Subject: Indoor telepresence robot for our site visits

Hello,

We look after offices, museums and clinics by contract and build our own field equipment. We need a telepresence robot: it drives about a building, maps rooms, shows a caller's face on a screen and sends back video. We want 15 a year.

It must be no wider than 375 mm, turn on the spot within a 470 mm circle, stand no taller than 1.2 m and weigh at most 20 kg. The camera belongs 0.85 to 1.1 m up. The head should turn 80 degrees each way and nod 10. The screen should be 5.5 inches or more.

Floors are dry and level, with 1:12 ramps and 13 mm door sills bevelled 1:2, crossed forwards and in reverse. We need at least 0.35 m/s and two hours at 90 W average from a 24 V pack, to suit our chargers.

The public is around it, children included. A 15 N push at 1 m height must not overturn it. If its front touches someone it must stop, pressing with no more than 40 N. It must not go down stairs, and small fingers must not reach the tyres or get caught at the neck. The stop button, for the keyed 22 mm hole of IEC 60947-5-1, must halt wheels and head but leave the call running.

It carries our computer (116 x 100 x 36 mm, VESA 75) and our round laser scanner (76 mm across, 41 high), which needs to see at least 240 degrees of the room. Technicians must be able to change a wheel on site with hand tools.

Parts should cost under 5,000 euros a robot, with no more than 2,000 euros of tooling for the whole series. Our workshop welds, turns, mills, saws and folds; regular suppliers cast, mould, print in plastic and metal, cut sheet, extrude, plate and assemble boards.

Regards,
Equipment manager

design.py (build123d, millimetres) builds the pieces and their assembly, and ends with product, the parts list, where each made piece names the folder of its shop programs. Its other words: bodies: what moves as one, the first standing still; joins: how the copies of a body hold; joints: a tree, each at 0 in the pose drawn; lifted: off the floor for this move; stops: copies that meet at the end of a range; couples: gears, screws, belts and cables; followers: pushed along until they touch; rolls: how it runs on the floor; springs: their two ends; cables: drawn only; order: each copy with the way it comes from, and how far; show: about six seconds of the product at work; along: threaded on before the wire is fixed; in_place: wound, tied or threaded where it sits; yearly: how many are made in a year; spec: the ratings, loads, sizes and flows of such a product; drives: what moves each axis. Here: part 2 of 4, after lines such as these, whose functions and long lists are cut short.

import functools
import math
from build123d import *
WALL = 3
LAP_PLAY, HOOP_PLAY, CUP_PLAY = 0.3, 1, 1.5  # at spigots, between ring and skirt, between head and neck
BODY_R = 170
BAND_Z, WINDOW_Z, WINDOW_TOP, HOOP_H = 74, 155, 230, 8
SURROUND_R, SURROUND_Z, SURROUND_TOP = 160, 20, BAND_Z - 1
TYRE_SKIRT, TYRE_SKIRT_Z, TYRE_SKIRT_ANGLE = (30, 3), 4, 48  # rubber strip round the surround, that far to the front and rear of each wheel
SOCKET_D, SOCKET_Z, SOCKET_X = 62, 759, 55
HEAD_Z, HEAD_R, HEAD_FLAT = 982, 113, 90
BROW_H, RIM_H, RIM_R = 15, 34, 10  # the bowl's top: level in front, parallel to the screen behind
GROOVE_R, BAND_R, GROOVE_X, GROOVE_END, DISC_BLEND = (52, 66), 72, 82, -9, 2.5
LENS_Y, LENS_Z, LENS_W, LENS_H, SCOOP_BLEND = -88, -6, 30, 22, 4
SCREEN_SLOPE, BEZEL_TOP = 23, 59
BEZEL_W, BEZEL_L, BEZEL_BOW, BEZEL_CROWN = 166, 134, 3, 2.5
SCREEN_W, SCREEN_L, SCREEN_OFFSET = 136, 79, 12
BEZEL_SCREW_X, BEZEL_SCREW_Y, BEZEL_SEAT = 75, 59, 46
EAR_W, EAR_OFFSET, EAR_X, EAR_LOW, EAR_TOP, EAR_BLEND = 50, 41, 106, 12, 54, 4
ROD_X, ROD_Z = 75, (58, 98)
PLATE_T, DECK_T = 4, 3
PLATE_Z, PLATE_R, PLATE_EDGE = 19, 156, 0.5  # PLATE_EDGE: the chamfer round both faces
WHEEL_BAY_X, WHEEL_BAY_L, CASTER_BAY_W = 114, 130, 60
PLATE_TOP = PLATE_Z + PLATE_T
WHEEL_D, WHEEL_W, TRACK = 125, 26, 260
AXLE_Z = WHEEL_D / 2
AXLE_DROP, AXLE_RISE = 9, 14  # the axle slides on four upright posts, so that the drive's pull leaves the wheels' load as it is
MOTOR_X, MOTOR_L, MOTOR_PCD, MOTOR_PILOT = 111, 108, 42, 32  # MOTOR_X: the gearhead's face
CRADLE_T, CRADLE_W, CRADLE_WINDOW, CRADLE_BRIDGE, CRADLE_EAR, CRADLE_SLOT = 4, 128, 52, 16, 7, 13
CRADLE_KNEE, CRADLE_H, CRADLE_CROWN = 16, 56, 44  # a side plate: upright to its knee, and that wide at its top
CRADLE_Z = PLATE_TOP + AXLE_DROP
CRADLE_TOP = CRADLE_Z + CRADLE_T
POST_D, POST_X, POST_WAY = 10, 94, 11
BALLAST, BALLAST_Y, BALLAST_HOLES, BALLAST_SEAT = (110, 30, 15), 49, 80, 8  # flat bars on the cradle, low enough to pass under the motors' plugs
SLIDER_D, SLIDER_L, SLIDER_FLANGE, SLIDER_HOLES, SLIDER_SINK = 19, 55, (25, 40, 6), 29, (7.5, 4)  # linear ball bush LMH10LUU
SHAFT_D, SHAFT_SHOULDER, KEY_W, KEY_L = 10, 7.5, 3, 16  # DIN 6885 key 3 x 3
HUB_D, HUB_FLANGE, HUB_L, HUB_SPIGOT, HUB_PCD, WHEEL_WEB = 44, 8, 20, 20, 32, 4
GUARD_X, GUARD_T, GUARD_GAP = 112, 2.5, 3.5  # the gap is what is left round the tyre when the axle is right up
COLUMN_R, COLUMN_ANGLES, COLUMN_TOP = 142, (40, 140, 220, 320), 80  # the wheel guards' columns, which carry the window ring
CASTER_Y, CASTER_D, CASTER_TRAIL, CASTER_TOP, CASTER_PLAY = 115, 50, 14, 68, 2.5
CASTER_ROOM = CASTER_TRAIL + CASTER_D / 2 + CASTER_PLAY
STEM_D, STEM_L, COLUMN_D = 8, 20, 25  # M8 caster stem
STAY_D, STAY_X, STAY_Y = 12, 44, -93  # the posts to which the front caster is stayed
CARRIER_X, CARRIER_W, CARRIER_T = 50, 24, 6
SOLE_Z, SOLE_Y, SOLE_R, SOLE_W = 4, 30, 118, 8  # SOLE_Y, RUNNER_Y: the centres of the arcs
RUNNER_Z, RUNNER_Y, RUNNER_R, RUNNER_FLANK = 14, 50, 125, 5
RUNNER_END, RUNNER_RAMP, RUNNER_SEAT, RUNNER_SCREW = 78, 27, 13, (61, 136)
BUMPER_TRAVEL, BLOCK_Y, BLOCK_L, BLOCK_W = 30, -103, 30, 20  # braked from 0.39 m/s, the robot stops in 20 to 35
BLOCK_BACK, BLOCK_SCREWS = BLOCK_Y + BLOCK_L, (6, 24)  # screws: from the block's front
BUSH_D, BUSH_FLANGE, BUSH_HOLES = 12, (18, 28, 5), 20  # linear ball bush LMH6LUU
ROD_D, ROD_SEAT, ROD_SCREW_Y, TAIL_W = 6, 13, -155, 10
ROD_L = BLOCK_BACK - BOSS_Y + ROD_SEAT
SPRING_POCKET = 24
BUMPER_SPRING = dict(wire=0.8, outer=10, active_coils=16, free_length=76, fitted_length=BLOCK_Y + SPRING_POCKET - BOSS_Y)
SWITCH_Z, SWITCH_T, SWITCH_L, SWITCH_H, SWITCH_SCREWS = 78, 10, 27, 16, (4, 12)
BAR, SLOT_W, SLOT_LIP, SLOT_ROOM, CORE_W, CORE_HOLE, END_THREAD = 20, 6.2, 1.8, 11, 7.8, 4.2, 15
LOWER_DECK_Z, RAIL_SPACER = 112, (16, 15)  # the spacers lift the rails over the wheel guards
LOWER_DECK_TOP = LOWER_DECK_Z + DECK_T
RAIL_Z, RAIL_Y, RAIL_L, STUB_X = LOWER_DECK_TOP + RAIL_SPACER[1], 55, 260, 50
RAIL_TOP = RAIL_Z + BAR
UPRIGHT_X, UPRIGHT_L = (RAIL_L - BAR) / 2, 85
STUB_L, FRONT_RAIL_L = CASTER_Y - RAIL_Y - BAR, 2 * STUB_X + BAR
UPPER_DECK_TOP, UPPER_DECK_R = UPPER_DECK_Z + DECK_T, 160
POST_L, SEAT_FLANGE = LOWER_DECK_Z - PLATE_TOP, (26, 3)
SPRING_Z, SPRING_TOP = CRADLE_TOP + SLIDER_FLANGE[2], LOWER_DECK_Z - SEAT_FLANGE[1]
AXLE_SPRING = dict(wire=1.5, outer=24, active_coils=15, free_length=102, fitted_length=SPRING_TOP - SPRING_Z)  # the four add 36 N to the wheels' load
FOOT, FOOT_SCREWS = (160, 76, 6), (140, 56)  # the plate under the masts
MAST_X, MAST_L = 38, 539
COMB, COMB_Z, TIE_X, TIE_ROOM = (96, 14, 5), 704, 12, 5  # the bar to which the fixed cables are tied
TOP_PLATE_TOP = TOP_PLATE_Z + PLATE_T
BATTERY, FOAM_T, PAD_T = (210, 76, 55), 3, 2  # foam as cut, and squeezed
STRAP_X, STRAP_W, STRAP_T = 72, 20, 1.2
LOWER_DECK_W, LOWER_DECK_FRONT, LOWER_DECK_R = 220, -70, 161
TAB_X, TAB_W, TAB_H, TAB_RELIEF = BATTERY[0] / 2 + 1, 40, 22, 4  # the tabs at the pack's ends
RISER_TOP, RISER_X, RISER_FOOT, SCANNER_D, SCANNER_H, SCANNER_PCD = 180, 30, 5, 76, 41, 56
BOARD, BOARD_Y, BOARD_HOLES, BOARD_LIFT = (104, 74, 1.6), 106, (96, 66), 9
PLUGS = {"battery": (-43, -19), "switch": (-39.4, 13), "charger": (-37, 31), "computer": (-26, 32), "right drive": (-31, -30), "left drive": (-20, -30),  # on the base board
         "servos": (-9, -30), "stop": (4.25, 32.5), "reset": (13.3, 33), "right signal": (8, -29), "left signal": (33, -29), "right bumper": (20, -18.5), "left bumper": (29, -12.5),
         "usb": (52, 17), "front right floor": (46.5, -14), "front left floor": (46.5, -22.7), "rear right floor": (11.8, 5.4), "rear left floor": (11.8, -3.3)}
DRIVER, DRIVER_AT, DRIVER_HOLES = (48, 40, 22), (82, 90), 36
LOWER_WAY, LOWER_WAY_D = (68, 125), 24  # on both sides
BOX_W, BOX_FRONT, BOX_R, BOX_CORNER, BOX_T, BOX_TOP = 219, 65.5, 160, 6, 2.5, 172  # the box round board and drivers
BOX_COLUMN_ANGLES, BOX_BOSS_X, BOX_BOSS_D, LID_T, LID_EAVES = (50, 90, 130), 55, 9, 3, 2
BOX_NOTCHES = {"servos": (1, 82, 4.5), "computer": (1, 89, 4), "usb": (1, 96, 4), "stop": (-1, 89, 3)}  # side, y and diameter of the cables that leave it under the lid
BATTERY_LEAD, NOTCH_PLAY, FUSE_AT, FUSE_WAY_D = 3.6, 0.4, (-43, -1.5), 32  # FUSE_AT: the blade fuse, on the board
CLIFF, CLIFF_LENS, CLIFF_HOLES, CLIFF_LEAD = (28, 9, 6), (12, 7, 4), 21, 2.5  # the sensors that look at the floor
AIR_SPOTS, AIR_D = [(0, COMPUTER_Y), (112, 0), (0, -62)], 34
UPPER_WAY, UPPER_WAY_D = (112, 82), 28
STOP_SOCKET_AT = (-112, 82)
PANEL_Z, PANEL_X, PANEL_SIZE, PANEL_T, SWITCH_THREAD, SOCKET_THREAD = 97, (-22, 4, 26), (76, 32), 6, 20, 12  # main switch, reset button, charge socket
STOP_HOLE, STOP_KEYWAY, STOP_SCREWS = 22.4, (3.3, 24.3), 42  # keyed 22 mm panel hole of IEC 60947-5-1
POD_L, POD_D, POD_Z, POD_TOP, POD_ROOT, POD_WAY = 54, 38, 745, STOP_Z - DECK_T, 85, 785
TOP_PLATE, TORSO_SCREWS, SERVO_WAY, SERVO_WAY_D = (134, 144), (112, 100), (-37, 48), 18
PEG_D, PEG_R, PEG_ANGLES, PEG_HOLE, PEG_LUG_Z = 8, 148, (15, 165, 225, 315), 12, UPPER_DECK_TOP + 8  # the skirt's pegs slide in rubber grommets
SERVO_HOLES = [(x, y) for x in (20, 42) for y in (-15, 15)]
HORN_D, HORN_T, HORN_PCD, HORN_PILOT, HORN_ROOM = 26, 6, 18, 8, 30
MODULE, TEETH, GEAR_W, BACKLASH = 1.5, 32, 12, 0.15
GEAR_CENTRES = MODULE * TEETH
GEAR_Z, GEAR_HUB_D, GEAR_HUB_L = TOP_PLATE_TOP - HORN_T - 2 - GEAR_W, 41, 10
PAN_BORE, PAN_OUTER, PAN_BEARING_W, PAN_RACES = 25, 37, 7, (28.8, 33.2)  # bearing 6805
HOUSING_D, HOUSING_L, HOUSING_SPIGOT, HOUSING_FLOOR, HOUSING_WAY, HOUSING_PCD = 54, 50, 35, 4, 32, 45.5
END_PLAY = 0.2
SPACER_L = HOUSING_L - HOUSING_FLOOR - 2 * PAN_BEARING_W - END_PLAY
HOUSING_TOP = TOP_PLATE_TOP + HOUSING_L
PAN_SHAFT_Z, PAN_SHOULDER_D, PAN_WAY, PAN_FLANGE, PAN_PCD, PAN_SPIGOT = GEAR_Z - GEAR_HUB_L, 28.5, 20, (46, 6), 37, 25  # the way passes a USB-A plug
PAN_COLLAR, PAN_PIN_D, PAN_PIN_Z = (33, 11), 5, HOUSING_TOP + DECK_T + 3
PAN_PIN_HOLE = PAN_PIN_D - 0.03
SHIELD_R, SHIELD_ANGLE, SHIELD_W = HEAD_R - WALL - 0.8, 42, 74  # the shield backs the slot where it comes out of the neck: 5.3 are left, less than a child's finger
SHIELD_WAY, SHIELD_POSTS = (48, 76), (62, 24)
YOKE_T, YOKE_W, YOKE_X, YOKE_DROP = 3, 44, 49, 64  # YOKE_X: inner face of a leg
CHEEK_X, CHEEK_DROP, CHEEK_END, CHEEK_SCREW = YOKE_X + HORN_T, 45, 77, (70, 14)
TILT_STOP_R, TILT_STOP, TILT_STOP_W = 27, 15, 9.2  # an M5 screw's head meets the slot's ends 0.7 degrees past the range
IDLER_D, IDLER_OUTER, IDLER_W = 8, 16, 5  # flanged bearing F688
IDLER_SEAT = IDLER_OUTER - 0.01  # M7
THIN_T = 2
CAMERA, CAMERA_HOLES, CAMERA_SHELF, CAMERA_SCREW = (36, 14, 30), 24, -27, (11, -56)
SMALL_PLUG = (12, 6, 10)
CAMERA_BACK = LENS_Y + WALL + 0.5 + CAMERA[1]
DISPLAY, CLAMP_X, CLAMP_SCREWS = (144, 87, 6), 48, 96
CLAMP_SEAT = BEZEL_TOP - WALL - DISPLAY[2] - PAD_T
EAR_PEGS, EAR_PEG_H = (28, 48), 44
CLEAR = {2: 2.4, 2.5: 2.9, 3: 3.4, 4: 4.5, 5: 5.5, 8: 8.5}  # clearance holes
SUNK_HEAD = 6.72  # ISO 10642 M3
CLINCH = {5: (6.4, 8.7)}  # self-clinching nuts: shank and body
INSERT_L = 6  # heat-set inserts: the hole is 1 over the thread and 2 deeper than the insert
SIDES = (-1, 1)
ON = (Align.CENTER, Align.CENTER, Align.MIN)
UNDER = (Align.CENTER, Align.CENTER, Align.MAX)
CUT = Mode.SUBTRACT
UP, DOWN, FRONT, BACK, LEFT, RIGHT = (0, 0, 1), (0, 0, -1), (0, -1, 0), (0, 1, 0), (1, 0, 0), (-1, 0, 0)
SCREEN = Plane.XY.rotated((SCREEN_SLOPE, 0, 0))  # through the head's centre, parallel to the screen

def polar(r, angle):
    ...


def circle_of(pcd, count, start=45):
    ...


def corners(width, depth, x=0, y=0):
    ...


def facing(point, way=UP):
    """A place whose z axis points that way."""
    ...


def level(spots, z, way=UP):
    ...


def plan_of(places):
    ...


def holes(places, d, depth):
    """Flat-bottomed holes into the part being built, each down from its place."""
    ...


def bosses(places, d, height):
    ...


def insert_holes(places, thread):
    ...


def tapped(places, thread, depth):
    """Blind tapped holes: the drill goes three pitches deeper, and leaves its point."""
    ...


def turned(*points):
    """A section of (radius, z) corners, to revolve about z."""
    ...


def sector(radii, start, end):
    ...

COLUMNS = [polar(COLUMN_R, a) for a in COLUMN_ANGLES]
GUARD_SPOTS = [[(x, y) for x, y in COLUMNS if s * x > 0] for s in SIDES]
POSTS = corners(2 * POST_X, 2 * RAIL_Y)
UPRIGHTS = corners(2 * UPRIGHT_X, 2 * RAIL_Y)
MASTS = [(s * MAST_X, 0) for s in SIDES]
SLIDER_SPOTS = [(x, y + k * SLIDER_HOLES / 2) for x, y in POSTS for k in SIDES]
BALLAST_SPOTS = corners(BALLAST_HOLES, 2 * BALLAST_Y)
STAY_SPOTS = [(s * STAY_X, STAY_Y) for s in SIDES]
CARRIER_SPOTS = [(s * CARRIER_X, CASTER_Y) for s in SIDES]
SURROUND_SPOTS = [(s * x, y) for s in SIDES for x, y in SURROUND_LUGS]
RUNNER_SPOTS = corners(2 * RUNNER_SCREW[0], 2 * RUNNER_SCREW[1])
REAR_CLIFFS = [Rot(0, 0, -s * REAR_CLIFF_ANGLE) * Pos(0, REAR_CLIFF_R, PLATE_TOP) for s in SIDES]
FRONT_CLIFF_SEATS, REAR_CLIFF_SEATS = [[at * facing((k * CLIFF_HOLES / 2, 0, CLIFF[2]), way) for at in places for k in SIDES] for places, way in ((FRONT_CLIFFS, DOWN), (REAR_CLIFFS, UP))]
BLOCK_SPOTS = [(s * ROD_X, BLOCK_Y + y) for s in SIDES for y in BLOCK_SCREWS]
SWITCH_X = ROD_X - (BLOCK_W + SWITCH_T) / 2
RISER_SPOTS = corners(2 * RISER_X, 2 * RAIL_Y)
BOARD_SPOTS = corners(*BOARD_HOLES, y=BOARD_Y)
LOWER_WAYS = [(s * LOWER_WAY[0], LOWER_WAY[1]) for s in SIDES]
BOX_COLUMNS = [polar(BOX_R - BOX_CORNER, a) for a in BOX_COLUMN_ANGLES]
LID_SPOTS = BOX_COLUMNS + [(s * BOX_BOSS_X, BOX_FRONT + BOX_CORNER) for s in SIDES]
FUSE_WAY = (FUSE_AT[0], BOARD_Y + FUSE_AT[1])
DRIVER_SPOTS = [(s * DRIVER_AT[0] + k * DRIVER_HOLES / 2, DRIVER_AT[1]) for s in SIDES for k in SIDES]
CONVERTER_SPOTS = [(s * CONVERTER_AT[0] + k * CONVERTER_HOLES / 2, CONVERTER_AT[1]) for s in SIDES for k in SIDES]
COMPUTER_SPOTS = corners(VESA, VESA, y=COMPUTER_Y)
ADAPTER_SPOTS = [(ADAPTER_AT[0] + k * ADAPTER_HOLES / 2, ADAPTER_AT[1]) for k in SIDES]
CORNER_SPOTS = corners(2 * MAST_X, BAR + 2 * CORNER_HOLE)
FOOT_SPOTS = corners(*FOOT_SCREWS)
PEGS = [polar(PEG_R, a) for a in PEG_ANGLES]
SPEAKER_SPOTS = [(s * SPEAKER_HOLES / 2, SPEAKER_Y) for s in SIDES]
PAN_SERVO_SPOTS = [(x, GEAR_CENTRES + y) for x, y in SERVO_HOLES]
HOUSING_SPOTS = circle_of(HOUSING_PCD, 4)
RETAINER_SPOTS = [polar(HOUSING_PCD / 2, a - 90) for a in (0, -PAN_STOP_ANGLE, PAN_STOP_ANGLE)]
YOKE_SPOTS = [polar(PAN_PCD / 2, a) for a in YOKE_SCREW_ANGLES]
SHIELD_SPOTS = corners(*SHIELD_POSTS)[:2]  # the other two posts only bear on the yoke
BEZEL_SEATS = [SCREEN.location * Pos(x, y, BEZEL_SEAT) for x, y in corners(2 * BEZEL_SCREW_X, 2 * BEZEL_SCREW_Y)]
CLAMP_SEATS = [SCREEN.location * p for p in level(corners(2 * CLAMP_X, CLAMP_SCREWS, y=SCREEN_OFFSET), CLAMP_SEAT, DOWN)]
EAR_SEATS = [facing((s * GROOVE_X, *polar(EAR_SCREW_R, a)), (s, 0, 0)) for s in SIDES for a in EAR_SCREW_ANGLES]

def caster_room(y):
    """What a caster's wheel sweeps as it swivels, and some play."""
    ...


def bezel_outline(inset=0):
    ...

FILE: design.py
def make_screen_bezel():
    foot, ceiling, crest = RIM_H + 0.5, BEZEL_TOP - WALL, BEZEL_TOP + BEZEL_CROWN
    crown_r = (BEZEL_W ** 2 / 4 + BEZEL_CROWN ** 2) / (2 * BEZEL_CROWN)
    with BuildPart() as p:
        extrude(SCREEN.offset(foot) * bezel_outline(), crest + 1 - foot, dir=SCREEN.z_dir)
        with BuildSketch(Plane(origin=(0, 0, 0), x_dir=LEFT, z_dir=-SCREEN.y_dir)):  # the face is crowned from side to side
            with Locations((0, crest - crown_r)):
                Circle(crown_r)
        extrude(amount=BEZEL_L, both=True, mode=Mode.INTERSECT)
        fillet(p.faces().sort_by(Axis((0, 0, 0), SCREEN.z_dir))[-1].edges(), 1.5)
        with BuildSketch(Plane.YZ):  # the underside follows the bowl's top
            kink = (BROW_H * math.cos(math.radians(SCREEN_SLOPE)) - RIM_H) / math.sin(math.radians(SCREEN_SLOPE))
            Polygon((-HEAD_R, 0), (kink + 14, 0), (kink + 14, BROW_H + 6.5), (kink - 11, BROW_H + 0.5), (-HEAD_R, BROW_H + 0.5), align=None)
        extrude(amount=HEAD_R, both=True, mode=CUT)
        extrude(SCREEN.offset(ceiling) * bezel_outline(WALL), ceiling, dir=-SCREEN.z_dir, mode=CUT)
        for depth, grow in ((ceiling, 0), (crest + 0.5, 3)):  # bevelled window
            with BuildSketch(SCREEN.offset(depth)):
                with Locations((0, SCREEN_OFFSET)):
                    Rectangle(SCREEN_W - 2 + grow, SCREEN_L - 2 + grow)
        loft(mode=CUT)
        with BuildSketch(SCREEN.offset(ceiling)):  # fences that locate the display
            with Locations((0, SCREEN_OFFSET)):
                with GridLocations(DISPLAY[0] + 3, 0, 2, 1):
                    Rectangle(2, 50)
        extrude(amount=-4)
        bosses([seat * Rot(180, 0, 0) for seat in BEZEL_SEATS], 8.6, ceiling - BEZEL_SEAT + 0.5)
        holes([seat * Pos(0, 0, 15) for seat in BEZEL_SEATS], CLEAR[3] + 0.4, 15)
        holes([seat * Pos(0, 0, 15) for seat in BEZEL_SEATS], 6.4, 15 - 9)
        bosses(CLAMP_SEATS, 8.4, ceiling - CLAMP_SEAT + 0.5)
        insert_holes(CLAMP_SEATS, 3)
        holes([SCREEN.location * facing((s * BEZEL_W / 2, y, EAR_PEG_H), (s, 0, 0)) for s in SIDES for y in EAR_PEGS], 4 + 2 * LAP_PLAY, WALL)
    return p.part


@functools.cache
def make_left_ear():
    side = Plane(origin=(0, 0, 0), x_dir=SCREEN.y_dir, z_dir=LEFT)  # x up the screen's slope, y out of the screen
    root, cheek = BEZEL_W / 2 + LAP_PLAY, HEAD_FLAT + LAP_PLAY
    with BuildPart() as p:
        with BuildSketch(side.offset(root)):
            with Locations((EAR_OFFSET, EAR_LOW)):
                Circle(EAR_W / 2)
                Rectangle(EAR_W, EAR_TOP - EAR_LOW, align=(Align.CENTER, Align.MIN))
        extrude(amount=EAR_X - root)
        chamfer(p.faces().sort_by(Axis.X)[-1].edges().sort_by(Axis((0, 0, 0), SCREEN.z_dir))[-1], 15)
        fillet(p.edges().filter_by(lambda e: e.center().X > root + 1 and (abs(e.tangent_at().X) < 0.99 or e.center().dot(SCREEN.z_dir) > EAR_TOP - 1)), EAR_BLEND)
        with Locations(SCREEN.location * Pos(cheek, 0, RIM_H + 1)):  # it steps round the bowl's rim
            Box(20, 2 * HEAD_R, HEAD_R, align=(Align.MAX, Align.CENTER, Align.MAX), mode=CUT)
        with BuildSketch(side.offset(cheek)):  # hollow
            with Locations((EAR_OFFSET, EAR_LOW + 12)):
                RectangleRounded(EAR_W - 2 * WALL - 2, 18, 3)
        extrude(amount=EAR_X - cheek - WALL, mode=CUT)
        with BuildSketch(Plane.YZ.offset(GROOVE_X)):  # tongue in the bowl's groove
            add(sector((GROOVE_R[0] + LAP_PLAY, GROOVE_R[1] - LAP_PLAY), -36, 30))
        extrude(amount=cheek + 0.5 - GROOVE_X)
        seats = [seat * Pos(0, 0, 10) for seat in EAR_SEATS[2:]]
        holes(seats, CLEAR[3], 10)
        holes(seats, 6, 10 - 4)
        with Locations(*[SCREEN.location * facing((root, y, EAR_PEG_H), LEFT) for y in EAR_PEGS]):
            Cone(1.7, 2, WALL, align=UNDER)
    return p.part


def make_right_ear():
    with BuildPart() as p:
        add(mirror(make_left_ear(), Plane.YZ, mode=Mode.PRIVATE))
    return p.part


# ================================================================ Small prints
def make_guide_block():
    with BuildPart() as p:
        with Locations((0, BLOCK_L / 2, 0)):
            Box(BLOCK_W, BLOCK_L, ROD_Z[1] + 9 - PLATE_TOP, align=ON)
        fillet(p.edges().filter_by(Axis.Y).group_by(Axis.Z)[-1], 6)
        chamfer(p.faces().sort_by(Axis.Y)[-1].edges().filter_by(lambda e: e.center().Z > 1), 2)  # room for the axle's bushes
        low, high = [facing((0, 0, z - PLATE_TOP), FRONT) for z in ROD_Z]
        holes([low], BUSH_D + 0.3, BLOCK_L)
        holes([high], ROD_D + 1, BLOCK_L)
        holes([high], BUMPER_SPRING["outer"] + 1.5, SPRING_POCKET)
        mouths([low], BUSH_D + 0.3)
        mouths([high], BUMPER_SPRING["outer"] + 1.5)
        holes([facing((BLOCK_W / 2, y, SWITCH_Z - PLATE_TOP), LEFT) for y in SWITCH_SCREWS], 2.3, BLOCK_W)
        insert_holes(level([(0, y) for y in BLOCK_SCREWS], 0, DOWN), 4)
        insert_holes([Pos(0, 0, k * BUSH_HOLES / 2) * low for k in SIDES], 3)
    return p.part


def make_runner():
    """The rear one, at its height above the floor."""
    reach, height = RUNNER_Y + RUNNER_R, PLATE_Z - SOLE_Z
    with BuildPart() as p:
        for z, y, r in ((SOLE_Z, SOLE_Y, SOLE_R), (RUNNER_Z, RUNNER_Y, RUNNER_R)):
            with BuildSketch(Plane.XY.offset(z)):
                with Locations((0, y)):
                    Circle(r)
        loft()
        extrude(p.faces().sort_by(Axis.Z)[-1], PLATE_Z - RUNNER_Z)
        with Locations((0, SOLE_Y, SOLE_Z)):
            Cone(SOLE_R - SOLE_W, SOLE_R - SOLE_W - RUNNER_FLANK, height, align=ON, mode=CUT)
        with BuildSketch(Plane.YZ):  # the horns are ramped toward the wheels
            Polygon((RUNNER_END, PLATE_Z), (-reach, PLATE_Z), (-reach, SOLE_Z), (RUNNER_END + RUNNER_RAMP, SOLE_Z), (RUNNER_END, RUNNER_Z), align=None)
        extrude(amount=reach, both=True, mode=CUT)
        add(caster_room(CASTER_Y), mode=CUT)
        screws = COLUMNS[:2] + RUNNER_SPOTS[1::2]
        holes(level(screws, PLATE_Z), CLEAR[4], height)
        holes(level(screws, RUNNER_SEAT) + level(SURROUND_SPOTS[1::2], PLATE_Z), 8.5, height)
        holes(level(plan_of(REAR_CLIFF_SEATS), PLATE_Z), 4, 2)  # room for the tips of the cliff sensors' screws
        with BuildSketch(Plane.XY.offset(PLATE_Z)):
            add(cliff_windows(2))
        extrude(amount=-height, mode=CUT)
    return p.part


def cliff_windows(grow):
    """Round the lenses of the rear cliff sensors."""
    with BuildSketch() as s:
        with Locations(*[Pos(0, 0, -PLATE_TOP) * at for at in REAR_CLIFFS]):
            RectangleRounded(CLIFF_LENS[0] + grow, CLIFF_LENS[1] + grow, 1)
    return s.sketch


def make_wheel_guard():
    """The left one, at its height above the floor. It shuts the tyre in from above and from both ends, and is open only toward band and surround."""
    inner, centre, columns = WHEEL_D / 2 + GUARD_GAP, AXLE_Z + AXLE_RISE, GUARD_SPOTS[1]
    low, high = SURROUND_R - WALL - 1, BODY_R - WALL - 1
    with BuildPart() as p:
        for x, r, mode in ((GUARD_X, inner + GUARD_T, Mode.ADD), (GUARD_X + GUARD_T, inner, CUT)):
            with BuildSketch(Plane.YZ.offset(x)):
                with Locations((0, centre)):
                    Circle(r)
                    Rectangle(2 * r, centre, align=(Align.CENTER, Align.MAX))
            extrude(amount=BODY_R - x, mode=mode)
        revolve(turned((0, PLATE_TOP), (low, PLATE_TOP), (low, BAND_Z), (high, BAND_Z), (high, WINDOW_Z), (0, WINDOW_Z)), Axis.Z, mode=Mode.INTERSECT)
        with BuildSketch(Plane.YZ.offset(GUARD_X)):  # way for the cradle's side plate
            Polygon(*cradle_side(inner, CRADLE_Z + AXLE_RISE + 2), align=None)
        extrude(amount=GUARD_T, mode=CUT)
        with BuildSketch(Plane.XY.offset(PLATE_TOP)):  # columns
            for x, y in columns:
                with Locations((x, y)):
                    Circle(6)
                with Locations((GUARD_X, (y + math.copysign(inner, y)) / 2)):
                    Rectangle(2 * GUARD_T, abs(y) - inner)
        extrude(amount=COLUMN_TOP - PLATE_TOP)
        insert_holes(level(columns, PLATE_TOP, DOWN) + level(columns, COLUMN_TOP), 4)
    return p.part


def box_outline(grow=0):
    with BuildSketch() as s:
        Circle(BOX_R + grow)
        with Locations((0, BOX_FRONT - grow)):
            Rectangle(BOX_W + 2 * grow, BOX_R, align=(Align.CENTER, Align.MIN), mode=Mode.INTERSECT)
        fillet(s.vertices(), BOX_CORNER + grow)
    return s.sketch


def make_board_box():
    """Walls from the lower deck to the lid, at their height above the floor. Each cable fills its notch."""
    height = BOX_TOP - LOWER_DECK_TOP
    notches = [(Plane.YZ.offset(s * (BOX_W - BOX_T) / 2), y, d, 1) for s, y, d in BOX_NOTCHES.values()] + [(Plane.XZ.offset(-BOX_FRONT - BOX_T / 2), PLUGS["battery"][0], BATTERY_LEAD, 2)]
    with BuildPart() as p:
        with BuildSketch(Plane.XY.offset(LOWER_DECK_TOP)):
            add(box_outline())
            add(box_outline(-BOX_T), mode=CUT)
        extrude(amount=height)
        bosses(level(BOX_COLUMNS, BOX_TOP), BOX_BOSS_D, height)
        bosses(level(LID_SPOTS[len(BOX_COLUMNS):], BOX_TOP), BOX_BOSS_D, INSERT_L + 4)
        insert_holes(level(BOX_COLUMNS, LOWER_DECK_TOP, DOWN) + level(LID_SPOTS, BOX_TOP), 3)
        for wall, along, d, count in notches:
            with BuildSketch(wall):
                with Locations((along, BOX_TOP)):
                    SlotOverall(2 * (count * (d + NOTCH_PLAY) + NOTCH_PLAY), d + 2 * NOTCH_PLAY, rotation=90)
            extrude(amount=BOX_T, both=True, mode=CUT)
    return p.part


def make_finger_shield():
    """About the head's centre. It pans with the yoke, and the bowl tilts past it."""
    with BuildPart() as p:
        bosses(level(corners(*SHIELD_POSTS), -YOKE_DROP), 9, HEAD_R - YOKE_DROP)
        Sphere(SHIELD_R - THIN_T / 2, mode=Mode.INTERSECT)
        revolve(Plane.XZ * sector((SHIELD_R - THIN_T, SHIELD_R), -80, SHIELD_ANGLE - 90), Axis.Z)
        Box(SHIELD_W, 2 * HEAD_R, 2 * HEAD_R, mode=Mode.INTERSECT)
        with BuildSketch():
            RectangleRounded(*SHIELD_WAY, 8)
        extrude(amount=-HEAD_R, mode=CUT)
        insert_holes(level(SHIELD_SPOTS, -YOKE_DROP), 3)
    return p.part


def make_cable_comb():
    with BuildPart() as p:
        with BuildSketch():
            RectangleRounded(*COMB[:2], 3)
            through(MASTS, CLEAR[5])
            with GridLocations(2 * TIE_X, 0, 2, 1):
                Rectangle(2, 4, mode=CUT)
        extrude(amount=COMB[2])
    return p.part


def make_scanner_riser():
    height, span, width = RISER_TOP - RAIL_TOP, 2 * RAIL_Y - BAR + 6, SCANNER_D
    with BuildPart() as p:
        with BuildSketch(Plane.YZ):
            Rectangle(span, height, align=(Align.CENTER, Align.MIN))
            Rectangle(2 * RAIL_Y + BAR, RISER_FOOT, align=(Align.CENTER, Align.MIN))
            Rectangle(span - 2 * WALL, height - 4, align=(Align.CENTER, Align.MIN), mode=CUT)
        extrude(amount=width / 2, both=True)
        with BuildSketch(Plane.XZ):
            with Locations((0, height / 2)):
                RectangleRounded(width - 30, height - 18, 4)
        extrude(amount=span, both=True, mode=CUT)
        holes(level(RISER_SPOTS, RISER_FOOT), CLEAR[5], RISER_FOOT)
        holes(level(circle_of(SCANNER_PCD, 4), height), CLEAR[3], 4)
    return p.part


# ================================================================ Plates
def through(spots, d):
    """Round holes in the sketch being drawn."""
    with Locations(*spots):
        Circle(d / 2, mode=CUT)


def make_base_plate():
    with BuildPart() as p:
        with BuildSketch() as s:
            Circle(PLATE_R)
            with Locations(*pair(2 * PLATE_R)):
                Rectangle(2 * (PLATE_R - WHEEL_BAY_X), WHEEL_BAY_L, mode=CUT)
            through([(0, k * CASTER_Y) for k in SIDES], 2 * CASTER_ROOM)
            with Locations(*[(0, k * PLATE_R) for k in SIDES]):
                Rectangle(CASTER_BAY_W, CASTER_ROOM, mode=CUT)
            fillet(s.vertices().filter_by(lambda v: abs(v.X) < CASTER_ROOM - 1 or abs(v.X) > CASTER_ROOM + 1), 3)
            add(cliff_windows(1), mode=CUT)
            through(POSTS + CARRIER_SPOTS + STAY_SPOTS, CLEAR[5])
            through(BLOCK_SPOTS + COLUMNS + SURROUND_SPOTS, CLEAR[4])
            through(RUNNER_SPOTS, 4)
            through(plan_of(REAR_CLIFF_SEATS), 3)
        extrude(amount=PLATE_T)
        chamfer([edge for face in p.faces().filter_by(Plane.XY) for edge in face.outer_wire().edges()], PLATE_EDGE)
    return p.part


def make_box_lid():
    """Clear, so that the board's lamp and fuses are seen. Its eaves drip outside the walls."""
    with BuildPart() as p:
        with BuildSketch():
            add(box_outline(LID_EAVES))
            through(LID_SPOTS, CLEAR[3] + 0.4)
            through([FUSE_WAY], FUSE_WAY_D)
        extrude(amount=LID_T)
    return p.part


def make_stop_plate():
    """The stop button's nut is tightened against it on the bench, and the keyway keeps the button from turning."""
    with BuildPart() as p:
        with BuildSketch():
            SlotOverall(POD_L, POD_D)
            through([(0, 0)], STOP_HOLE)
            Rectangle(STOP_KEYWAY[0], STOP_KEYWAY[1] - STOP_HOLE / 2, align=(Align.CENTER, Align.MIN), mode=CUT)
            through(pair(STOP_SCREWS), CLEAR[3])
        extrude(amount=DECK_T)
    return p.part


def make_caster_carrier():
    with BuildPart() as p:
        with BuildSketch():
            SlotCenterToCenter(2 * CARRIER_X, CARRIER_W)
            through([(x, 0) for x, y in CARRIER_SPOTS], CLEAR[5])
            through([(0, 0)], CLEAR[STEM_D])
        extrude(amount=CARRIER_T)
    return p.part


def make_tail_plate():
    """It joins two bumper rods, stops them, and holds the switch's plunger in."""
    span, reach = ROD_Z[1] - ROD_Z[0], ROD_X - SWITCH_X
    with BuildPart() as p:
        with BuildSketch() as s:
            SlotCenterToCenter(span, TAIL_W)
            with Locations((0, reach / 2)):
                SlotCenterToCenter(reach, TAIL_W, rotation=90)
            fillet(s.vertices().filter_by(lambda v: abs(abs(v.X) - TAIL_W / 2) + abs(v.Y - TAIL_W / 2) < 0.01), 3)
            through(pair(span), CLEAR[3])
        extrude(amount=DECK_T)
    return p.part


def make_caster_stay():
    with BuildPart() as p:
        with BuildSketch():
            with Locations((0, -CASTER_Y)):
                Circle(COLUMN_D / 2 + 2.5)
            for x, y in STAY_SPOTS:
                with Locations(Pos(x / 2, (y - CASTER_Y) / 2) * Rot(0, 0, math.degrees(math.atan2(y + CASTER_Y, x)))):
                    SlotCenterToCenter(math.hypot(x, y + CASTER_Y), 15)
            through([(0, -CASTER_Y)], CLEAR[STEM_D])
            through(STAY_SPOTS, CLEAR[5])
        extrude(amount=DECK_T)
    return p.part


def make_upper_deck():
    with BuildPart() as p:
        with BuildSketch():
            Circle(UPPER_DECK_R)
            through(UPRIGHTS, CLEAR[5])
            through(FOOT_SPOTS, CLINCH[5][0])
            through(MASTS, 10.5)  # the mast screws' heads locate the foot
            through(COMPUTER_SPOTS + CONVERTER_SPOTS, CLEAR[4])
            through([UPPER_WAY], UPPER_WAY_D)
            through(ADAPTER_SPOTS, CLEAR[3])
            through(PEGS, PEG_HOLE)
            through([STOP_SOCKET_AT], SOCKET_THREAD + 0.4)
            through(AIR_SPOTS, AIR_D)  # air for the computer
        extrude(amount=DECK_T)
    return p.part


def make_mast_foot():
    with BuildPart() as p:
        with BuildSketch():
            RectangleRounded(*FOOT[:2], 8)
            through(MASTS + FOOT_SPOTS, CLEAR[5])
            through(CORNER_SPOTS, 5)
        extrude(amount=FOOT[2])
    return p.part


def make_top_plate():
    with BuildPart() as p:
        with BuildSketch() as s:
            RectangleRounded(*TOP_PLATE, 18)
            with GridLocations(2 * (SOCKET_X - WALL - 2 + 20), 0, 2, 1):  # room for the shoulder sockets
                Rectangle(40, 60, mode=CUT)
            fillet(s.vertices().filter_by(lambda v: abs(v.Y) < 40), 3)
            through([(0, 0)], HOUSING_SPIGOT + 0.3)
            through([(0, GEAR_CENTRES)], HORN_ROOM)
            through([SERVO_WAY], SERVO_WAY_D)
            through(MASTS, CLEAR[5])
            through(corners(*TORSO_SCREWS), CLEAR[4] + 0.5)
            through(HOUSING_SPOTS + PAN_SERVO_SPOTS + SPEAKER_SPOTS, CLEAR[3])
        extrude(amount=PLATE_T)
    return p.part


def make_bearing_retainer():
    with BuildPart() as p:
        with BuildSketch():
            Circle(HOUSING_D / 2 + 1)
            through([(0, 0)], PAN_COLLAR[0] + 2)
            through(RETAINER_SPOTS[:1], CLEAR[3])
            through(RETAINER_SPOTS[1:], CLEAR[4])
        extrude(amount=DECK_T)
        with Locations((*RETAINER_SPOTS[0], DECK_T)):
            CounterSinkHole(CLEAR[3] / 2, SUNK_HEAD / 2, DECK_T, 90)
    return p.part


def make_display_bar():
    with BuildPart() as p:
        with BuildSketch():
            RectangleRounded(12, CLAMP_SCREWS + 9, 3)
            through([(0, k * CLAMP_SCREWS / 2) for k in SIDES], CLEAR[3])
        extrude(amount=THIN_T)
    return p.part


def make_display_pad():
    with BuildPart() as p:
        with BuildSketch():
            RectangleRounded(10, DISPLAY[1] - 5, 1)
        extrude(amount=FOAM_T)
    return p.part


def make_ballast_bar():
    """Its screws' heads are sunk, and their tips end flush with the cradle's underside."""
    screws = level(pair(BALLAST_HOLES), BALLAST[2])
    with BuildPart() as p:
        Box(*BALLAST, align=ON)
        holes(screws, CLEAR[4], BALLAST[2])
        holes(screws, SLIDER_SINK[0], BALLAST[2] - BALLAST_SEAT)
    return p.part


def make_battery_pad():
    with BuildPart() as p:
        with BuildSketch():
            RectangleRounded(BATTERY[0] - 10, BATTERY[1] - 10, 5)
        extrude(amount=FOAM_T)
    return p.part


# ================================================================ Bent sheet. Inner radius: one thickness
def angle_section(foot, height, t):
    """A foot toward -x and a leg that rises from x = 0."""
    with BuildSketch(Plane.XZ) as s:
        Polygon((-foot, 0), (t, 0), (t, height), (0, height), (0, t), (-foot, t), align=None)
        fillet(s.vertices().sort_by_distance((0, t, 0))[0], t)
        fillet(s.vertices().sort_by_distance((t, 0, 0))[0], 2 * t)
    return s.sketch


def make_lower_deck():
    root = TAB_X - DECK_T - 2
    with BuildPart() as p:
        with BuildSketch() as s:
            with Locations((0, LOWER_DECK_FRONT)):
                Rectangle(LOWER_DECK_W, 2 * LOWER_DECK_R, align=(Align.CENTER, Align.MIN))
            Circle(LOWER_DECK_R, mode=Mode.INTERSECT)
            fillet(s.vertices(), 6)
            with Locations(*pair(2 * root + 20)):
                RectangleRounded(20, TAB_W + 2 * TAB_RELIEF, 1, mode=CUT)
            with Locations(*corners(2 * STRAP_X, BATTERY[1] + STRAP_T)):
                RectangleRounded(STRAP_W + 3, 4, 1, mode=CUT)
            through(POSTS, CLEAR[5])
            through(DRIVER_SPOTS + BOX_COLUMNS, CLEAR[3])
            through(BOARD_SPOTS, 4.2)
            through(LOWER_WAYS, LOWER_WAY_D)
        extrude(amount=DECK_T)
        for turn in (0, 180):  # tabs that locate the battery along its length
            extrude(Rot(0, 0, turn) * Pos(TAB_X, 0, 0) * angle_section(TAB_X - root, TAB_H, DECK_T), TAB_W / 2, both=True)
        fillet(p.edges().filter_by(Axis.X).group_by(Axis.Z)[-1], 4)
    return p.part


def cradle_side(half, lift=0):
    """The corners of the cradle's side plate, as (y, z)."""
    side = [(half, 0), (half, CRADLE_KNEE + lift), (half - (CRADLE_W - CRADLE_CROWN) / 2, CRADLE_H + lift)]
    return side + [(-y, z) for y, z in reversed(side)]


def make_axle_cradle():
    """Two strips that carry the ball bushes, and a side plate at each end for a gearmotor, whose shaft drops in through the slot."""
    outer, axis = MOTOR_X + CRADLE_T, AXLE_Z - CRADLE_Z
    with BuildPart() as p:
        with BuildSketch(Plane.XZ) as section:
            Rectangle(2 * outer, CRADLE_H, align=(Align.CENTER, Align.MIN))
            fillet(section.vertices().group_by(Axis.Y)[0], 2 * CRADLE_T)
            with Locations((0, CRADLE_T)):
                RectangleRounded(2 * MOTOR_X, 2 * CRADLE_H, CRADLE_T, align=(Align.CENTER, Align.MIN), mode=CUT)
        extrude(amount=CRADLE_W / 2, both=True)
        with BuildSketch(Plane.YZ) as side:
            Polygon(*cradle_side(CRADLE_W / 2), align=None)
            fillet(side.vertices().filter_by(lambda v: v.Y > 1), 7)
            RectangleRounded(CRADLE_WINDOW, 2 * (2 * CRADLE_T + 1), 1, mode=CUT)  # the motors hang in this window
            with Locations((0, axis)):
                Circle((MOTOR_PILOT + 0.3) / 2, mode=CUT)
                Rectangle(CRADLE_SLOT, CRADLE_H, align=(Align.CENTER, Align.MIN), mode=CUT)
            through([(y, axis + z) for y, z in circle_of(MOTOR_PCD, 4)], CLEAR[4])
        extrude(amount=outer, both=True, mode=Mode.INTERSECT)
        with BuildSketch():  # a bridge under the motors' tails, and ears for the bushes' outer screws
            Rectangle(CRADLE_BRIDGE, CRADLE_W)
            with Locations(*POSTS):
                SlotCenterToCenter(SLIDER_HOLES, 2 * CRADLE_EAR, rotation=90)
        extrude(amount=CRADLE_T)
        holes(level(POSTS, CRADLE_T), POST_WAY, CRADLE_T)
        holes(level(SLIDER_SPOTS + BALLAST_SPOTS, CRADLE_T), 4, CRADLE_T)
    return p.part

def make_yoke():
    outer = YOKE_X + YOKE_T
    with BuildPart() as p:
        with BuildSketch(Plane.XZ) as section:
            Rectangle(2 * outer, YOKE_DROP + YOKE_W, align=(Align.CENTER, Align.MIN))
            fillet(section.vertices().group_by(Axis.Y)[0], 2 * YOKE_T)
            with Locations((0, YOKE_T)):
                RectangleRounded(2 * YOKE_X, 2 * YOKE_DROP, YOKE_T, align=(Align.CENTER, Align.MIN), mode=CUT)
        extrude(amount=YOKE_W / 2, both=True)
        with BuildSketch(Plane.YZ):
            Rectangle(YOKE_W, YOKE_DROP, align=(Align.CENTER, Align.MIN))
            with Locations((0, YOKE_DROP)):
                Circle(YOKE_W / 2)
        extrude(amount=outer + 1, both=True, mode=Mode.INTERSECT)
        holes(level([(0, 0)], YOKE_T), PAN_SPIGOT + 0.3, YOKE_T)
        holes(level(YOKE_SPOTS + SHIELD_SPOTS, YOKE_T), CLEAR[3], YOKE_T)
        holes([facing((outer, 0, YOKE_DROP), LEFT)], HORN_ROOM, YOKE_T)
        holes([facing((outer, y, YOKE_DROP - x), LEFT) for x, y in SERVO_HOLES], CLEAR[3], YOKE_T)
        holes([facing((-outer, 0, YOKE_DROP), RIGHT)], IDLER_SEAT, YOKE_T)
        holes([facing((-outer, 0, YOKE_DROP - TILT_STOP_R), RIGHT)], 5.2, YOKE_T)
    return p.part


def make_cheek():
    outer = CHEEK_X + YOKE_T
    with BuildPart() as p:
        extrude(angle_section(CHEEK_END - outer, CHEEK_DROP + 18, YOKE_T), YOKE_W / 2, both=True)
        with BuildSketch(Plane.YZ) as outline:
            Rectangle(YOKE_W, CHEEK_DROP + 18, align=(Align.CENTER, Align.MIN))
            fillet(outline.vertices().group_by(Axis.Y)[-1], 16)
            through([(0, CHEEK_DROP)], HORN_PILOT + 0.3)
            through([(y, CHEEK_DROP + z) for y, z in circle_of(HORN_PCD, 4)], CLEAR[2.5])
            with BuildLine(mode=Mode.PRIVATE):
                stop = CenterArc((0, CHEEK_DROP), TILT_STOP_R, -90 - TILT_STOP, 2 * TILT_STOP)
            SlotArc(stop, TILT_STOP_W, mode=CUT)
        extrude(amount=CHEEK_END, both=True, mode=Mode.INTERSECT)
        fillet(p.edges().filter_by(Axis.Z).group_by(Axis.X)[0], 2)
        holes(level([(outer - CHEEK_SCREW[0], k * CHEEK_SCREW[1]) for k in SIDES], YOKE_T), CLEAR[3] + 0.4, YOKE_T)
    return p.part


def make_camera_bracket():
    axis, screws = LENS_Z - CAMERA_SHELF, CAMERA_BACK + THIN_T - CAMERA_SCREW[1]
    with BuildPart() as p:
        extrude(angle_section(6 - screws, axis + 9, THIN_T), CAMERA[0] / 2, both=True)
        fillet(p.edges().filter_by(Axis.X).group_by(Axis.Z)[-1] + p.edges().filter_by(Axis.Z).group_by(Axis.X)[0], 2)
        holes([facing((THIN_T, k * CAMERA_HOLES / 2, axis), LEFT) for k in SIDES], CLEAR[2], THIN_T)
        with BuildSketch(Plane.YZ):  # way for the plug
            with Locations((0, axis)):
                RectangleRounded(SMALL_PLUG[0] + 3, SMALL_PLUG[1] + 3, 2)
        extrude(amount=THIN_T, mode=CUT)
        holes(level([(screws, k * CAMERA_SCREW[0]) for k in SIDES], THIN_T), CLEAR[3], THIN_T)
    return p.part


# ================================================================ Extrusions, along z
def bar_outline():
    half, web = BAR / 2, 1.06
    lip, core = half - SLOT_LIP, CORE_W / 2
    right = [(half - 1, half), (SLOT_W / 2, half), (SLOT_W / 2, lip), (SLOT_ROOM / 2, lip), (SLOT_ROOM / 2, SLOT_ROOM / 2 + web), (core - web, core)]
    side, points = right + [(-x, y) for x, y in reversed(right)], []
    for _ in range(4):
        points += side
        side = [(-y, x) for x, y in side]
    return points


def bar(length, along_x=(), along_y=()):
    """With cross holes for M5 at those lengths; without any, both ends are tapped M5."""
    with BuildPart() as p:
        with BuildSketch():
            Polygon(*bar_outline(), align=None)
            Circle(CORE_HOLE / 2, mode=CUT)
        extrude(amount=length)
        if along_x or along_y:
            holes([facing((BAR / 2, 0, z), LEFT) for z in along_x] + [facing((0, BAR / 2, z), BACK) for z in along_y], CLEAR[5], BAR)
        else:
            holes([facing((0, 0, 0), DOWN), facing((0, 0, length))], 5, END_THREAD)
    return p.part


CROSS_RAIL_HOLES = [RAIL_L / 2 + s * STUB_X for s in SIDES], [RAIL_L / 2 + s * x for s in SIDES for x in (POST_X, UPRIGHT_X)]
FRONT_RAIL_HOLES = [FRONT_RAIL_L / 2 + s * STUB_X for s in SIDES], [FRONT_RAIL_L / 2]


def make_cross_rail():
    return bar(RAIL_L, *CROSS_RAIL_HOLES)


def make_front_rail():
    return bar(FRONT_RAIL_L, *FRONT_RAIL_HOLES)


def make_stub_rail():
    return bar(STUB_L)


def make_upright():
    return bar(UPRIGHT_L)


def make_mast():
    return bar(MAST_L)


# ================================================================ Turned pieces. Steps: (diameter, length) from z = 0 upward
EDGE = 0.5  # chamfer at the ends of shafts and the mouths of bores
POST_STEPS, POST_THREAD = [(POST_D, POST_L)], 15
STAY_POST_STEPS = [(STAY_D, CASTER_TOP - PLATE_TOP)]
COLUMN_STEPS, COLUMN_THREADS = [(COLUMN_D, RAIL_Z - CASTER_TOP - DECK_T)], (STEM_L, 13)
SEAT_STEPS, SEAT_BORE = [SEAT_FLANGE, (SLIDER_D, SPRING_TOP - CRADLE_TOP - SLIDER_L - AXLE_RISE)], POST_D - 0.05  # from its top
RAIL_SPACER_STEPS = [RAIL_SPACER]
ROD_STEPS, ROD_THREAD = [(ROD_D, ROD_L)], 10
HUB_STEPS = [(HUB_D, HUB_FLANGE), (HUB_SPIGOT, HUB_L - HUB_FLANGE)]
KEYWAY_TO = SHAFT_D / 2 + 1.4
HOUSING_STEPS, HOUSING_THREAD = [(HOUSING_SPIGOT, 3), (HOUSING_D, HOUSING_L)], 9
SPACER_STEPS = [(PAN_OUTER - 0.1, SPACER_L)]
PAN_SEAT_L = HOUSING_TOP - END_PLAY - PAN_SHAFT_Z
PAN_FLANGE_Z = HEAD_Z - YOKE_DROP - PAN_SHAFT_Z
PAN_SHOULDER = (PAN_SHOULDER_D, 1 + END_PLAY)
PAN_WAIST = (PAN_SEAT_L + PAN_SHOULDER[1] + PAN_COLLAR[1], PAN_FLANGE_Z - PAN_FLANGE[1])  # from, to
PAN_STEPS = [(PAN_BORE, PAN_SEAT_L), PAN_SHOULDER, PAN_COLLAR, (PAN_BORE, PAN_WAIST[1] - PAN_WAIST[0]), PAN_FLANGE, (PAN_SPIGOT, 2.5)]
IDLER_STEPS = [(HORN_PILOT, 2.5), (10.5, 1.5), (IDLER_D, IDLER_W + 1)]
GEAR_TIP = MODULE * (TEETH + 2)
PAN_GEAR_STEPS = [(GEAR_HUB_D, GEAR_HUB_L), (GEAR_TIP, GEAR_W), (PAN_SHOULDER_D, TOP_PLATE_TOP + HOUSING_FLOOR - GEAR_Z - GEAR_W)]
SERVO_GEAR_STEPS, SERVO_GEAR_RECESS = [(GEAR_TIP, GEAR_W), (HORN_D, 2)], (26, 8)


def length_of(steps):
    return sum(length for d, length in steps)


def outline_of(steps):
    """The (radius, z) corners of a stepped shaft, each outer edge chamfered."""
    points, z = [], 0
    for k, (d, length) in enumerate(steps):
        r = d / 2
        before, after = steps[k - 1][0] if k else 0, steps[k + 1][0] if k + 1 < len(steps) else 0
        points += [(r - EDGE, z), (r, z + EDGE)] if before < d else [(r, z)]
        z += length
        points += [(r, z - EDGE), (r - EDGE, z)] if after < d else [(r, z)]
    return points


def shaft_section(steps):
    return turned((0, 0), *outline_of(steps), (0, length_of(steps)))


def ends_of(steps):
    return [facing((0, 0, 0), DOWN)], [facing((0, 0, length_of(steps)))]


def mouths(places, d):
    """Lead-in chamfers on a bore."""
    with Locations(*places):
        Cone(d / 2, d / 2 + EDGE, EDGE, align=UNDER, mode=CUT)


def make_stay_post():
    bottom, top = ends_of(STAY_POST_STEPS)
    with BuildPart() as p:
        revolve(shaft_section(STAY_POST_STEPS), Axis.Z)
        tapped(bottom + top, 5, POST_THREAD)
    return p.part


def make_caster_column():
    bottom, top = ends_of(COLUMN_STEPS)
    with BuildPart() as p:
        revolve(shaft_section(COLUMN_STEPS), Axis.Z)
        tapped(bottom, STEM_D, COLUMN_THREADS[0])
        tapped(top, 5, COLUMN_THREADS[1])
    return p.part


def make_guide_post():
    bottom, top = ends_of(POST_STEPS)
    with BuildPart() as p:
        revolve(shaft_section(POST_STEPS), Axis.Z)
        tapped(bottom + top, 5, POST_THREAD)
    return p.part


def make_spring_seat():
    """Pressed onto a post's top, against the lower deck. Its spigot centres the spring and stops the axle's rise."""
    bottom, top = ends_of(SEAT_STEPS)
    with BuildPart() as p:
        revolve(shaft_section(SEAT_STEPS), Axis.Z)
        holes(top, SEAT_BORE, length_of(SEAT_STEPS))
    return p.part


def make_rail_spacer():
    with BuildPart() as p:
        revolve(shaft_section(RAIL_SPACER_STEPS), Axis.Z)
        holes(ends_of(RAIL_SPACER_STEPS)[1], CLEAR[5], RAIL_SPACER[1])
    return p.part


def make_bumper_rod():
    bottom, top = ends_of(ROD_STEPS)
    with BuildPart() as p:
        revolve(shaft_section(ROD_STEPS), Axis.Z)
        tapped(bottom + top, 3, ROD_THREAD)
    return p.part


def make_hub():
    bottom, top = ends_of(HUB_STEPS)
    with BuildPart() as p:
        revolve(shaft_section(HUB_STEPS), Axis.Z)
        holes(top, SHAFT_D, HUB_L)
        mouths(bottom, SHAFT_D)
        Box(KEYWAY_TO, KEY_W, HUB_L, align=(Align.MIN, Align.CENTER, Align.MIN), mode=CUT)
        holes(level(circle_of(HUB_PCD, 4), HUB_FLANGE), 4, HUB_FLANGE)
    return p.part


def make_pan_housing():
    bottom, top = ends_of(HOUSING_STEPS)
    with BuildPart() as p:
        revolve(shaft_section(HOUSING_STEPS), Axis.Z)
        holes(top, HOUSING_WAY, length_of(HOUSING_STEPS))
        holes(top, PAN_OUTER, HOUSING_L - HOUSING_FLOOR)
        mouths(top, PAN_OUTER)
        tapped(level(HOUSING_SPOTS, HOUSING_STEPS[0][1], DOWN) + level(RETAINER_SPOTS[:1], length_of(HOUSING_STEPS)), 3, HOUSING_THREAD)
        tapped(level(RETAINER_SPOTS[1:], length_of(HOUSING_STEPS)), 4, HOUSING_THREAD)
    return p.part


def make_bearing_spacer():
    with BuildPart() as p:
        revolve(shaft_section(SPACER_STEPS), Axis.Z)
        holes(ends_of(SPACER_STEPS)[1], HOUSING_WAY, SPACER_L)
    return p.part


def make_pan_shaft():
    bottom, top = ends_of(PAN_STEPS)
    with BuildPart() as p:
        revolve(shaft_section(PAN_STEPS), Axis.Z)
        holes(top, PAN_WAY, length_of(PAN_STEPS))
        mouths(bottom + top, PAN_WAY)
        holes(level(YOKE_SPOTS, PAN_FLANGE_Z), 3, PAN_FLANGE[1])
        holes([facing((0, -PAN_COLLAR[0] / 2, PAN_PIN_Z - PAN_SHAFT_Z), FRONT)], PAN_PIN_HOLE, PAN_COLLAR[0] / 2)
        holes([facing((0, -PAN_BORE / 2, GEAR_HUB_L / 2), FRONT)], 4.1, PAN_BORE / 2)
    return p.part


def make_idler_pin():
    with BuildPart() as p:
        revolve(shaft_section(IDLER_STEPS), Axis.Z)
        holes(ends_of(IDLER_STEPS)[1], 4, length_of(IDLER_STEPS))
    return p.part


def gear_outline():
    """Involute teeth of 20 degrees, the first one on +x."""
    pitch, pressure = MODULE * TEETH / 2, math.radians(20)
    base, root, tip = pitch * math.cos(pressure), pitch - 1.25 * MODULE, GEAR_TIP / 2 + 0.2
    involute = lambda a: math.tan(a) - a
    half = lambda r: math.degrees((math.pi * MODULE / 2 - BACKLASH) / (2 * pitch) + involute(pressure) - involute(math.acos(min(base / r, 1))))
    radii = [root, *(base + (tip - base) * f for f in (0.1, 0.3, 0.6, 1))]
    edges = []
    for k in range(TEETH):
        at, step = k * 360 / TEETH, 360 / TEETH
        rise, fall = [polar(r, at - half(r)) for r in radii], [polar(r, at + half(r)) for r in reversed(radii)]
        edges += [Edge.make_spline(rise), Edge.make_line(rise[-1], fall[0]), Edge.make_spline(fall), Edge.make_line(fall[-1], polar(root, at + step - half(root)))]
    return Face(Wire(edges))


def make_pan_gear():
    bottom, top = ends_of(PAN_GEAR_STEPS)
    with BuildPart() as p:
        revolve(shaft_section(PAN_GEAR_STEPS), Axis.Z)
        extrude(gear_outline(), length_of(PAN_GEAR_STEPS), dir=UP, mode=Mode.INTERSECT)
        holes(top, PAN_BORE, length_of(PAN_GEAR_STEPS))
        mouths(top, PAN_BORE)
        holes([facing((0, 0, GEAR_HUB_L / 2), way) for way in (BACK, RIGHT)], 4, GEAR_HUB_D)
    return p.part


def make_servo_gear():
    bottom, top = ends_of(SERVO_GEAR_STEPS)
    length = length_of(SERVO_GEAR_STEPS)
    with BuildPart() as p:
        revolve(shaft_section(SERVO_GEAR_STEPS), Axis.Z)
        extrude(gear_outline(), length, dir=UP, mode=Mode.INTERSECT)
        holes(top, HORN_PILOT + 0.1, length)
        holes(bottom, *SERVO_GEAR_RECESS)
        holes(level(circle_of(HORN_PCD, 4), length), CLEAR[2.5], length)
    return p.part


def ring(outer, inner, length):
    with BuildPart() as p:
        with BuildSketch():
            Circle(outer / 2)
            Circle(inner / 2, mode=CUT)
        extrude(amount=length)
    return p.part


def make_axle_spring():
    return ring(AXLE_SPRING["outer"], AXLE_SPRING["outer"] - 2 * AXLE_SPRING["wire"], AXLE_SPRING["fitted_length"])


def make_bumper_spring():
    return ring(BUMPER_SPRING["outer"], BUMPER_SPRING["outer"] - 2 * BUMPER_SPRING["wire"], BUMPER_SPRING["fitted_length"])


def make_base_board():
    with BuildPart() as p:
        with BuildSketch():
            RectangleRounded(*BOARD[:2], 3)
            through(corners(*BOARD_HOLES), 3.2)
        extrude(amount=BOARD[2])
    return p.part


def make_gearmotor():
    with BuildPart() as p:
        revolve(turned((0, -MOTOR_L), (22, -MOTOR_L), (22, -98), (27, -98), (28.5, -96), (28.5, -50), (26, -48), (26, 0), (MOTOR_PILOT / 2, 0), (MOTOR_PILOT / 2, 2), (0, 2)), Axis.Z)
        with Locations((0, 0, -84)):  # sockets for the phases, and for the Hall sensors and encoder
            Box(33, 14, 22, align=(Align.MIN, Align.CENTER, Align.CENTER))
        holes(level([(0, 0)], 2), 12.1, 14)
        holes(level(circle_of(MOTOR_PCD, 4), 0), 4, 10)
    return p.part


def make_gearmotor_shaft():
    end = SHAFT_SHOULDER + HUB_L - 0.5
    with BuildPart() as p:
        revolve(turned((0, -11.9), (6, -11.9), (6, SHAFT_SHOULDER), (SHAFT_D / 2 - 0.01, SHAFT_SHOULDER), (SHAFT_D / 2 - 0.01, end - EDGE), (SHAFT_D / 2 - EDGE, end), (0, end)), Axis.Z)
        extrude(key_outline(), KEY_W, dir=LEFT, mode=CUT)
        holes(level([(0, 0)], end), 4, 11)
    return p.part


def key_outline():
    with BuildSketch(Plane.YZ.offset(SHAFT_D / 2 - 1.8)) as s:
        with Locations((0, SHAFT_SHOULDER + HUB_L / 2 - 0.5)):
            SlotOverall(KEY_L, KEY_W, rotation=90)
    return s.sketch


def make_key():
    with BuildPart() as p:
        extrude(key_outline(), KEY_W, dir=LEFT)
    return p.part


def make_tyre_skirt():
    """The left one, at its height above the floor, bent round the surround."""
    with BuildPart() as p:
        with BuildSketch(Plane.XY.offset(TYRE_SKIRT_Z)):
            add(sector((SURROUND_R, SURROUND_R + TYRE_SKIRT[1]), -TYRE_SKIRT_ANGLE, TYRE_SKIRT_ANGLE))
        extrude(amount=TYRE_SKIRT[0])
    return p.part


def make_wheel():
    web = MOTOR_X + SHAFT_SHOULDER + HUB_FLANGE - TRACK / 2
    with BuildPart() as p:
        Cylinder(WHEEL_D / 2, WHEEL_W)
        fillet(p.edges().filter_by(GeomType.CIRCLE), 7)
        holes([facing((0, 0, web)), facing((0, 0, web + WHEEL_WEB), DOWN)], WHEEL_D - 28, WHEEL_W)
        holes(level([(0, 0)], WHEEL_W / 2), HUB_SPIGOT + 0.2, WHEEL_W)
        holes(level(circle_of(HUB_PCD, 4), WHEEL_W / 2), CLEAR[4], WHEEL_W)
        holes(level(circle_of(70, 6, 0), WHEEL_W / 2), 18, WHEEL_W)
    return p.part


def make_caster_stem():
    with BuildPart() as p:
        with BuildSketch(Plane.XY.offset(CASTER_TOP)):
            RegularPolygon(8.5, 6, major_radius=False)
        extrude(amount=-4)
        bosses(level([(0, 0)], CASTER_TOP - 4), 32, 5)
        bosses(level([(0, 0)], CASTER_TOP - 9), 8, 4)
        bosses(level([(0, 0)], CASTER_TOP - 13), 13, 1.5)
        bosses(level([(0, 0)], CASTER_TOP + STEM_L), STEM_D, STEM_L)
    return p.part


def make_caster_fork():
    top = CASTER_TOP - 9.1
    with BuildPart() as p:
        with BuildSketch(Plane.YZ) as side:
            Polygon((-12, top - 1), (-12, top - 8), (CASTER_TRAIL - 5, CASTER_D / 2 - 6), (CASTER_TRAIL + 7, CASTER_D / 2 - 6), (12, top - 1), align=None)
            fillet(side.vertices().group_by(Axis.Y)[0], 4)
            through([(CASTER_TRAIL, CASTER_D / 2)], 5.1)
        extrude(amount=11.5, both=True)
        Box(19, 2 * CASTER_D, CASTER_TOP, align=ON, mode=CUT)
        bosses(level([(0, 0)], top), 34, 3.8)
        holes(level([(0, 0)], top), 8.1, 4)
    return p.part


def make_caster_wheel():
    with BuildPart() as p:
        Cylinder(CASTER_D / 2, 17)
        fillet(p.edges().filter_by(GeomType.CIRCLE), 4)
        Cylinder(5, 18.8)
        Cylinder(2.5, 25)
    return p.part


def make_axle_bush():
    """From its flange's face."""
    width, length, thick = SLIDER_FLANGE
    screws = level([(0, k * SLIDER_HOLES / 2) for k in SIDES], thick)
    with BuildPart() as p:
        with BuildSketch():
            Circle(length / 2)
            Rectangle(width, length + 1, mode=Mode.INTERSECT)
        extrude(amount=thick)
        Cylinder(SLIDER_D / 2, SLIDER_L, align=ON)
        holes(level([(0, 0)], SLIDER_L), POST_D + 0.04, SLIDER_L)
        holes(screws, CLEAR[4], thick)
        holes(screws, *SLIDER_SINK)
    return p.part


def make_cliff_sensor():
    """It looks down, through the lens under its face."""
    with BuildPart() as p:
        with BuildSketch():
            RectangleRounded(*CLIFF[:2], 2)
            through(pair(CLIFF_HOLES), CLEAR[3])
        extrude(amount=CLIFF[2])
        Box(*CLIFF_LENS, align=UNDER)
        holes(level(pair(CLIFF_LENS[0] / 2), -CLIFF_LENS[2], DOWN), 4, 0.5)
    return p.part


def make_ball_bush():
    """From the back of its flange."""
    with BuildPart() as p:
        with BuildSketch():
            SlotOverall(BUSH_FLANGE[1], BUSH_FLANGE[0])
            through(pair(BUSH_HOLES), 3.5)
        extrude(amount=BUSH_FLANGE[2])
        bosses([Location()], BUSH_D, BLOCK_L)
        holes(level([(0, 0)], BUSH_FLANGE[2]), ROD_D + 0.04, BUSH_FLANGE[2] + BLOCK_L)
    return p.part


def make_bumper_switch():
    """In the guide block's y, on the plunger's axis."""
    with BuildPart() as p:
        Box(SWITCH_T, SWITCH_L, SWITCH_H, align=(Align.CENTER, Align.MIN, Align.CENTER))
        holes([facing((0, SWITCH_L, 0), BACK)], 5.2, 11)
        holes([facing((SWITCH_T / 2, y, 0), LEFT) for y in SWITCH_SCREWS], 3.1, SWITCH_T)
    return p.part


def make_switch_plunger():
    with BuildPart() as p:
        bosses([facing((0, BLOCK_L, 0), BACK)], 5, 11)
        fillet(p.faces().sort_by(Axis.Y)[-1].edges(), 1)
    return p.part


def unit(size, screws, thread, sockets=()):
    """A boxed unit on z = 0, tapped from below. Sockets: (x, y, z, length, width, height)."""
    with BuildPart() as p:
        with BuildSketch():
            RectangleRounded(*size[:2], 3)
        extrude(amount=size[2])
        if screws:
            holes(level(screws, 0, DOWN), thread, 8)
        for socket in sockets:
            with Locations(socket[:3]):
                Box(*socket[3:])
    return p.part


def pair(distance):
    return [(s * distance / 2, 0) for s in SIDES]


def make_battery():
    return unit(BATTERY, [], 0)


def make_battery_strap():
    with BuildPart() as p:
        with BuildSketch(Plane.YZ):
            height = DECK_T + PAD_T + BATTERY[2]
            RectangleRounded(BATTERY[1] + 2 * STRAP_T, height + 2 * STRAP_T, STRAP_T)
            Rectangle(BATTERY[1], height, mode=CUT)
        extrude(amount=STRAP_W / 2, both=True)
    return p.part


def make_cable_tie():
    """Round the comb's middle and a row of cables."""
    span, depth = 2 * TIE_X - 1.4, COMB[2] + TIE_ROOM
    with BuildPart() as p:
        with BuildSketch(Plane.XZ):
            with Locations((0, depth / 2)):
                RectangleRounded(span + 2, depth + 2, 1)
                Rectangle(span, depth, mode=CUT)
        extrude(amount=1.25, both=True)
    return p.part


def make_motor_driver():
    return unit(DRIVER, pair(DRIVER_HOLES), 3, [(x, 0, DRIVER[2] + 2, 10, 26, 4) for x in (-14, 14)])
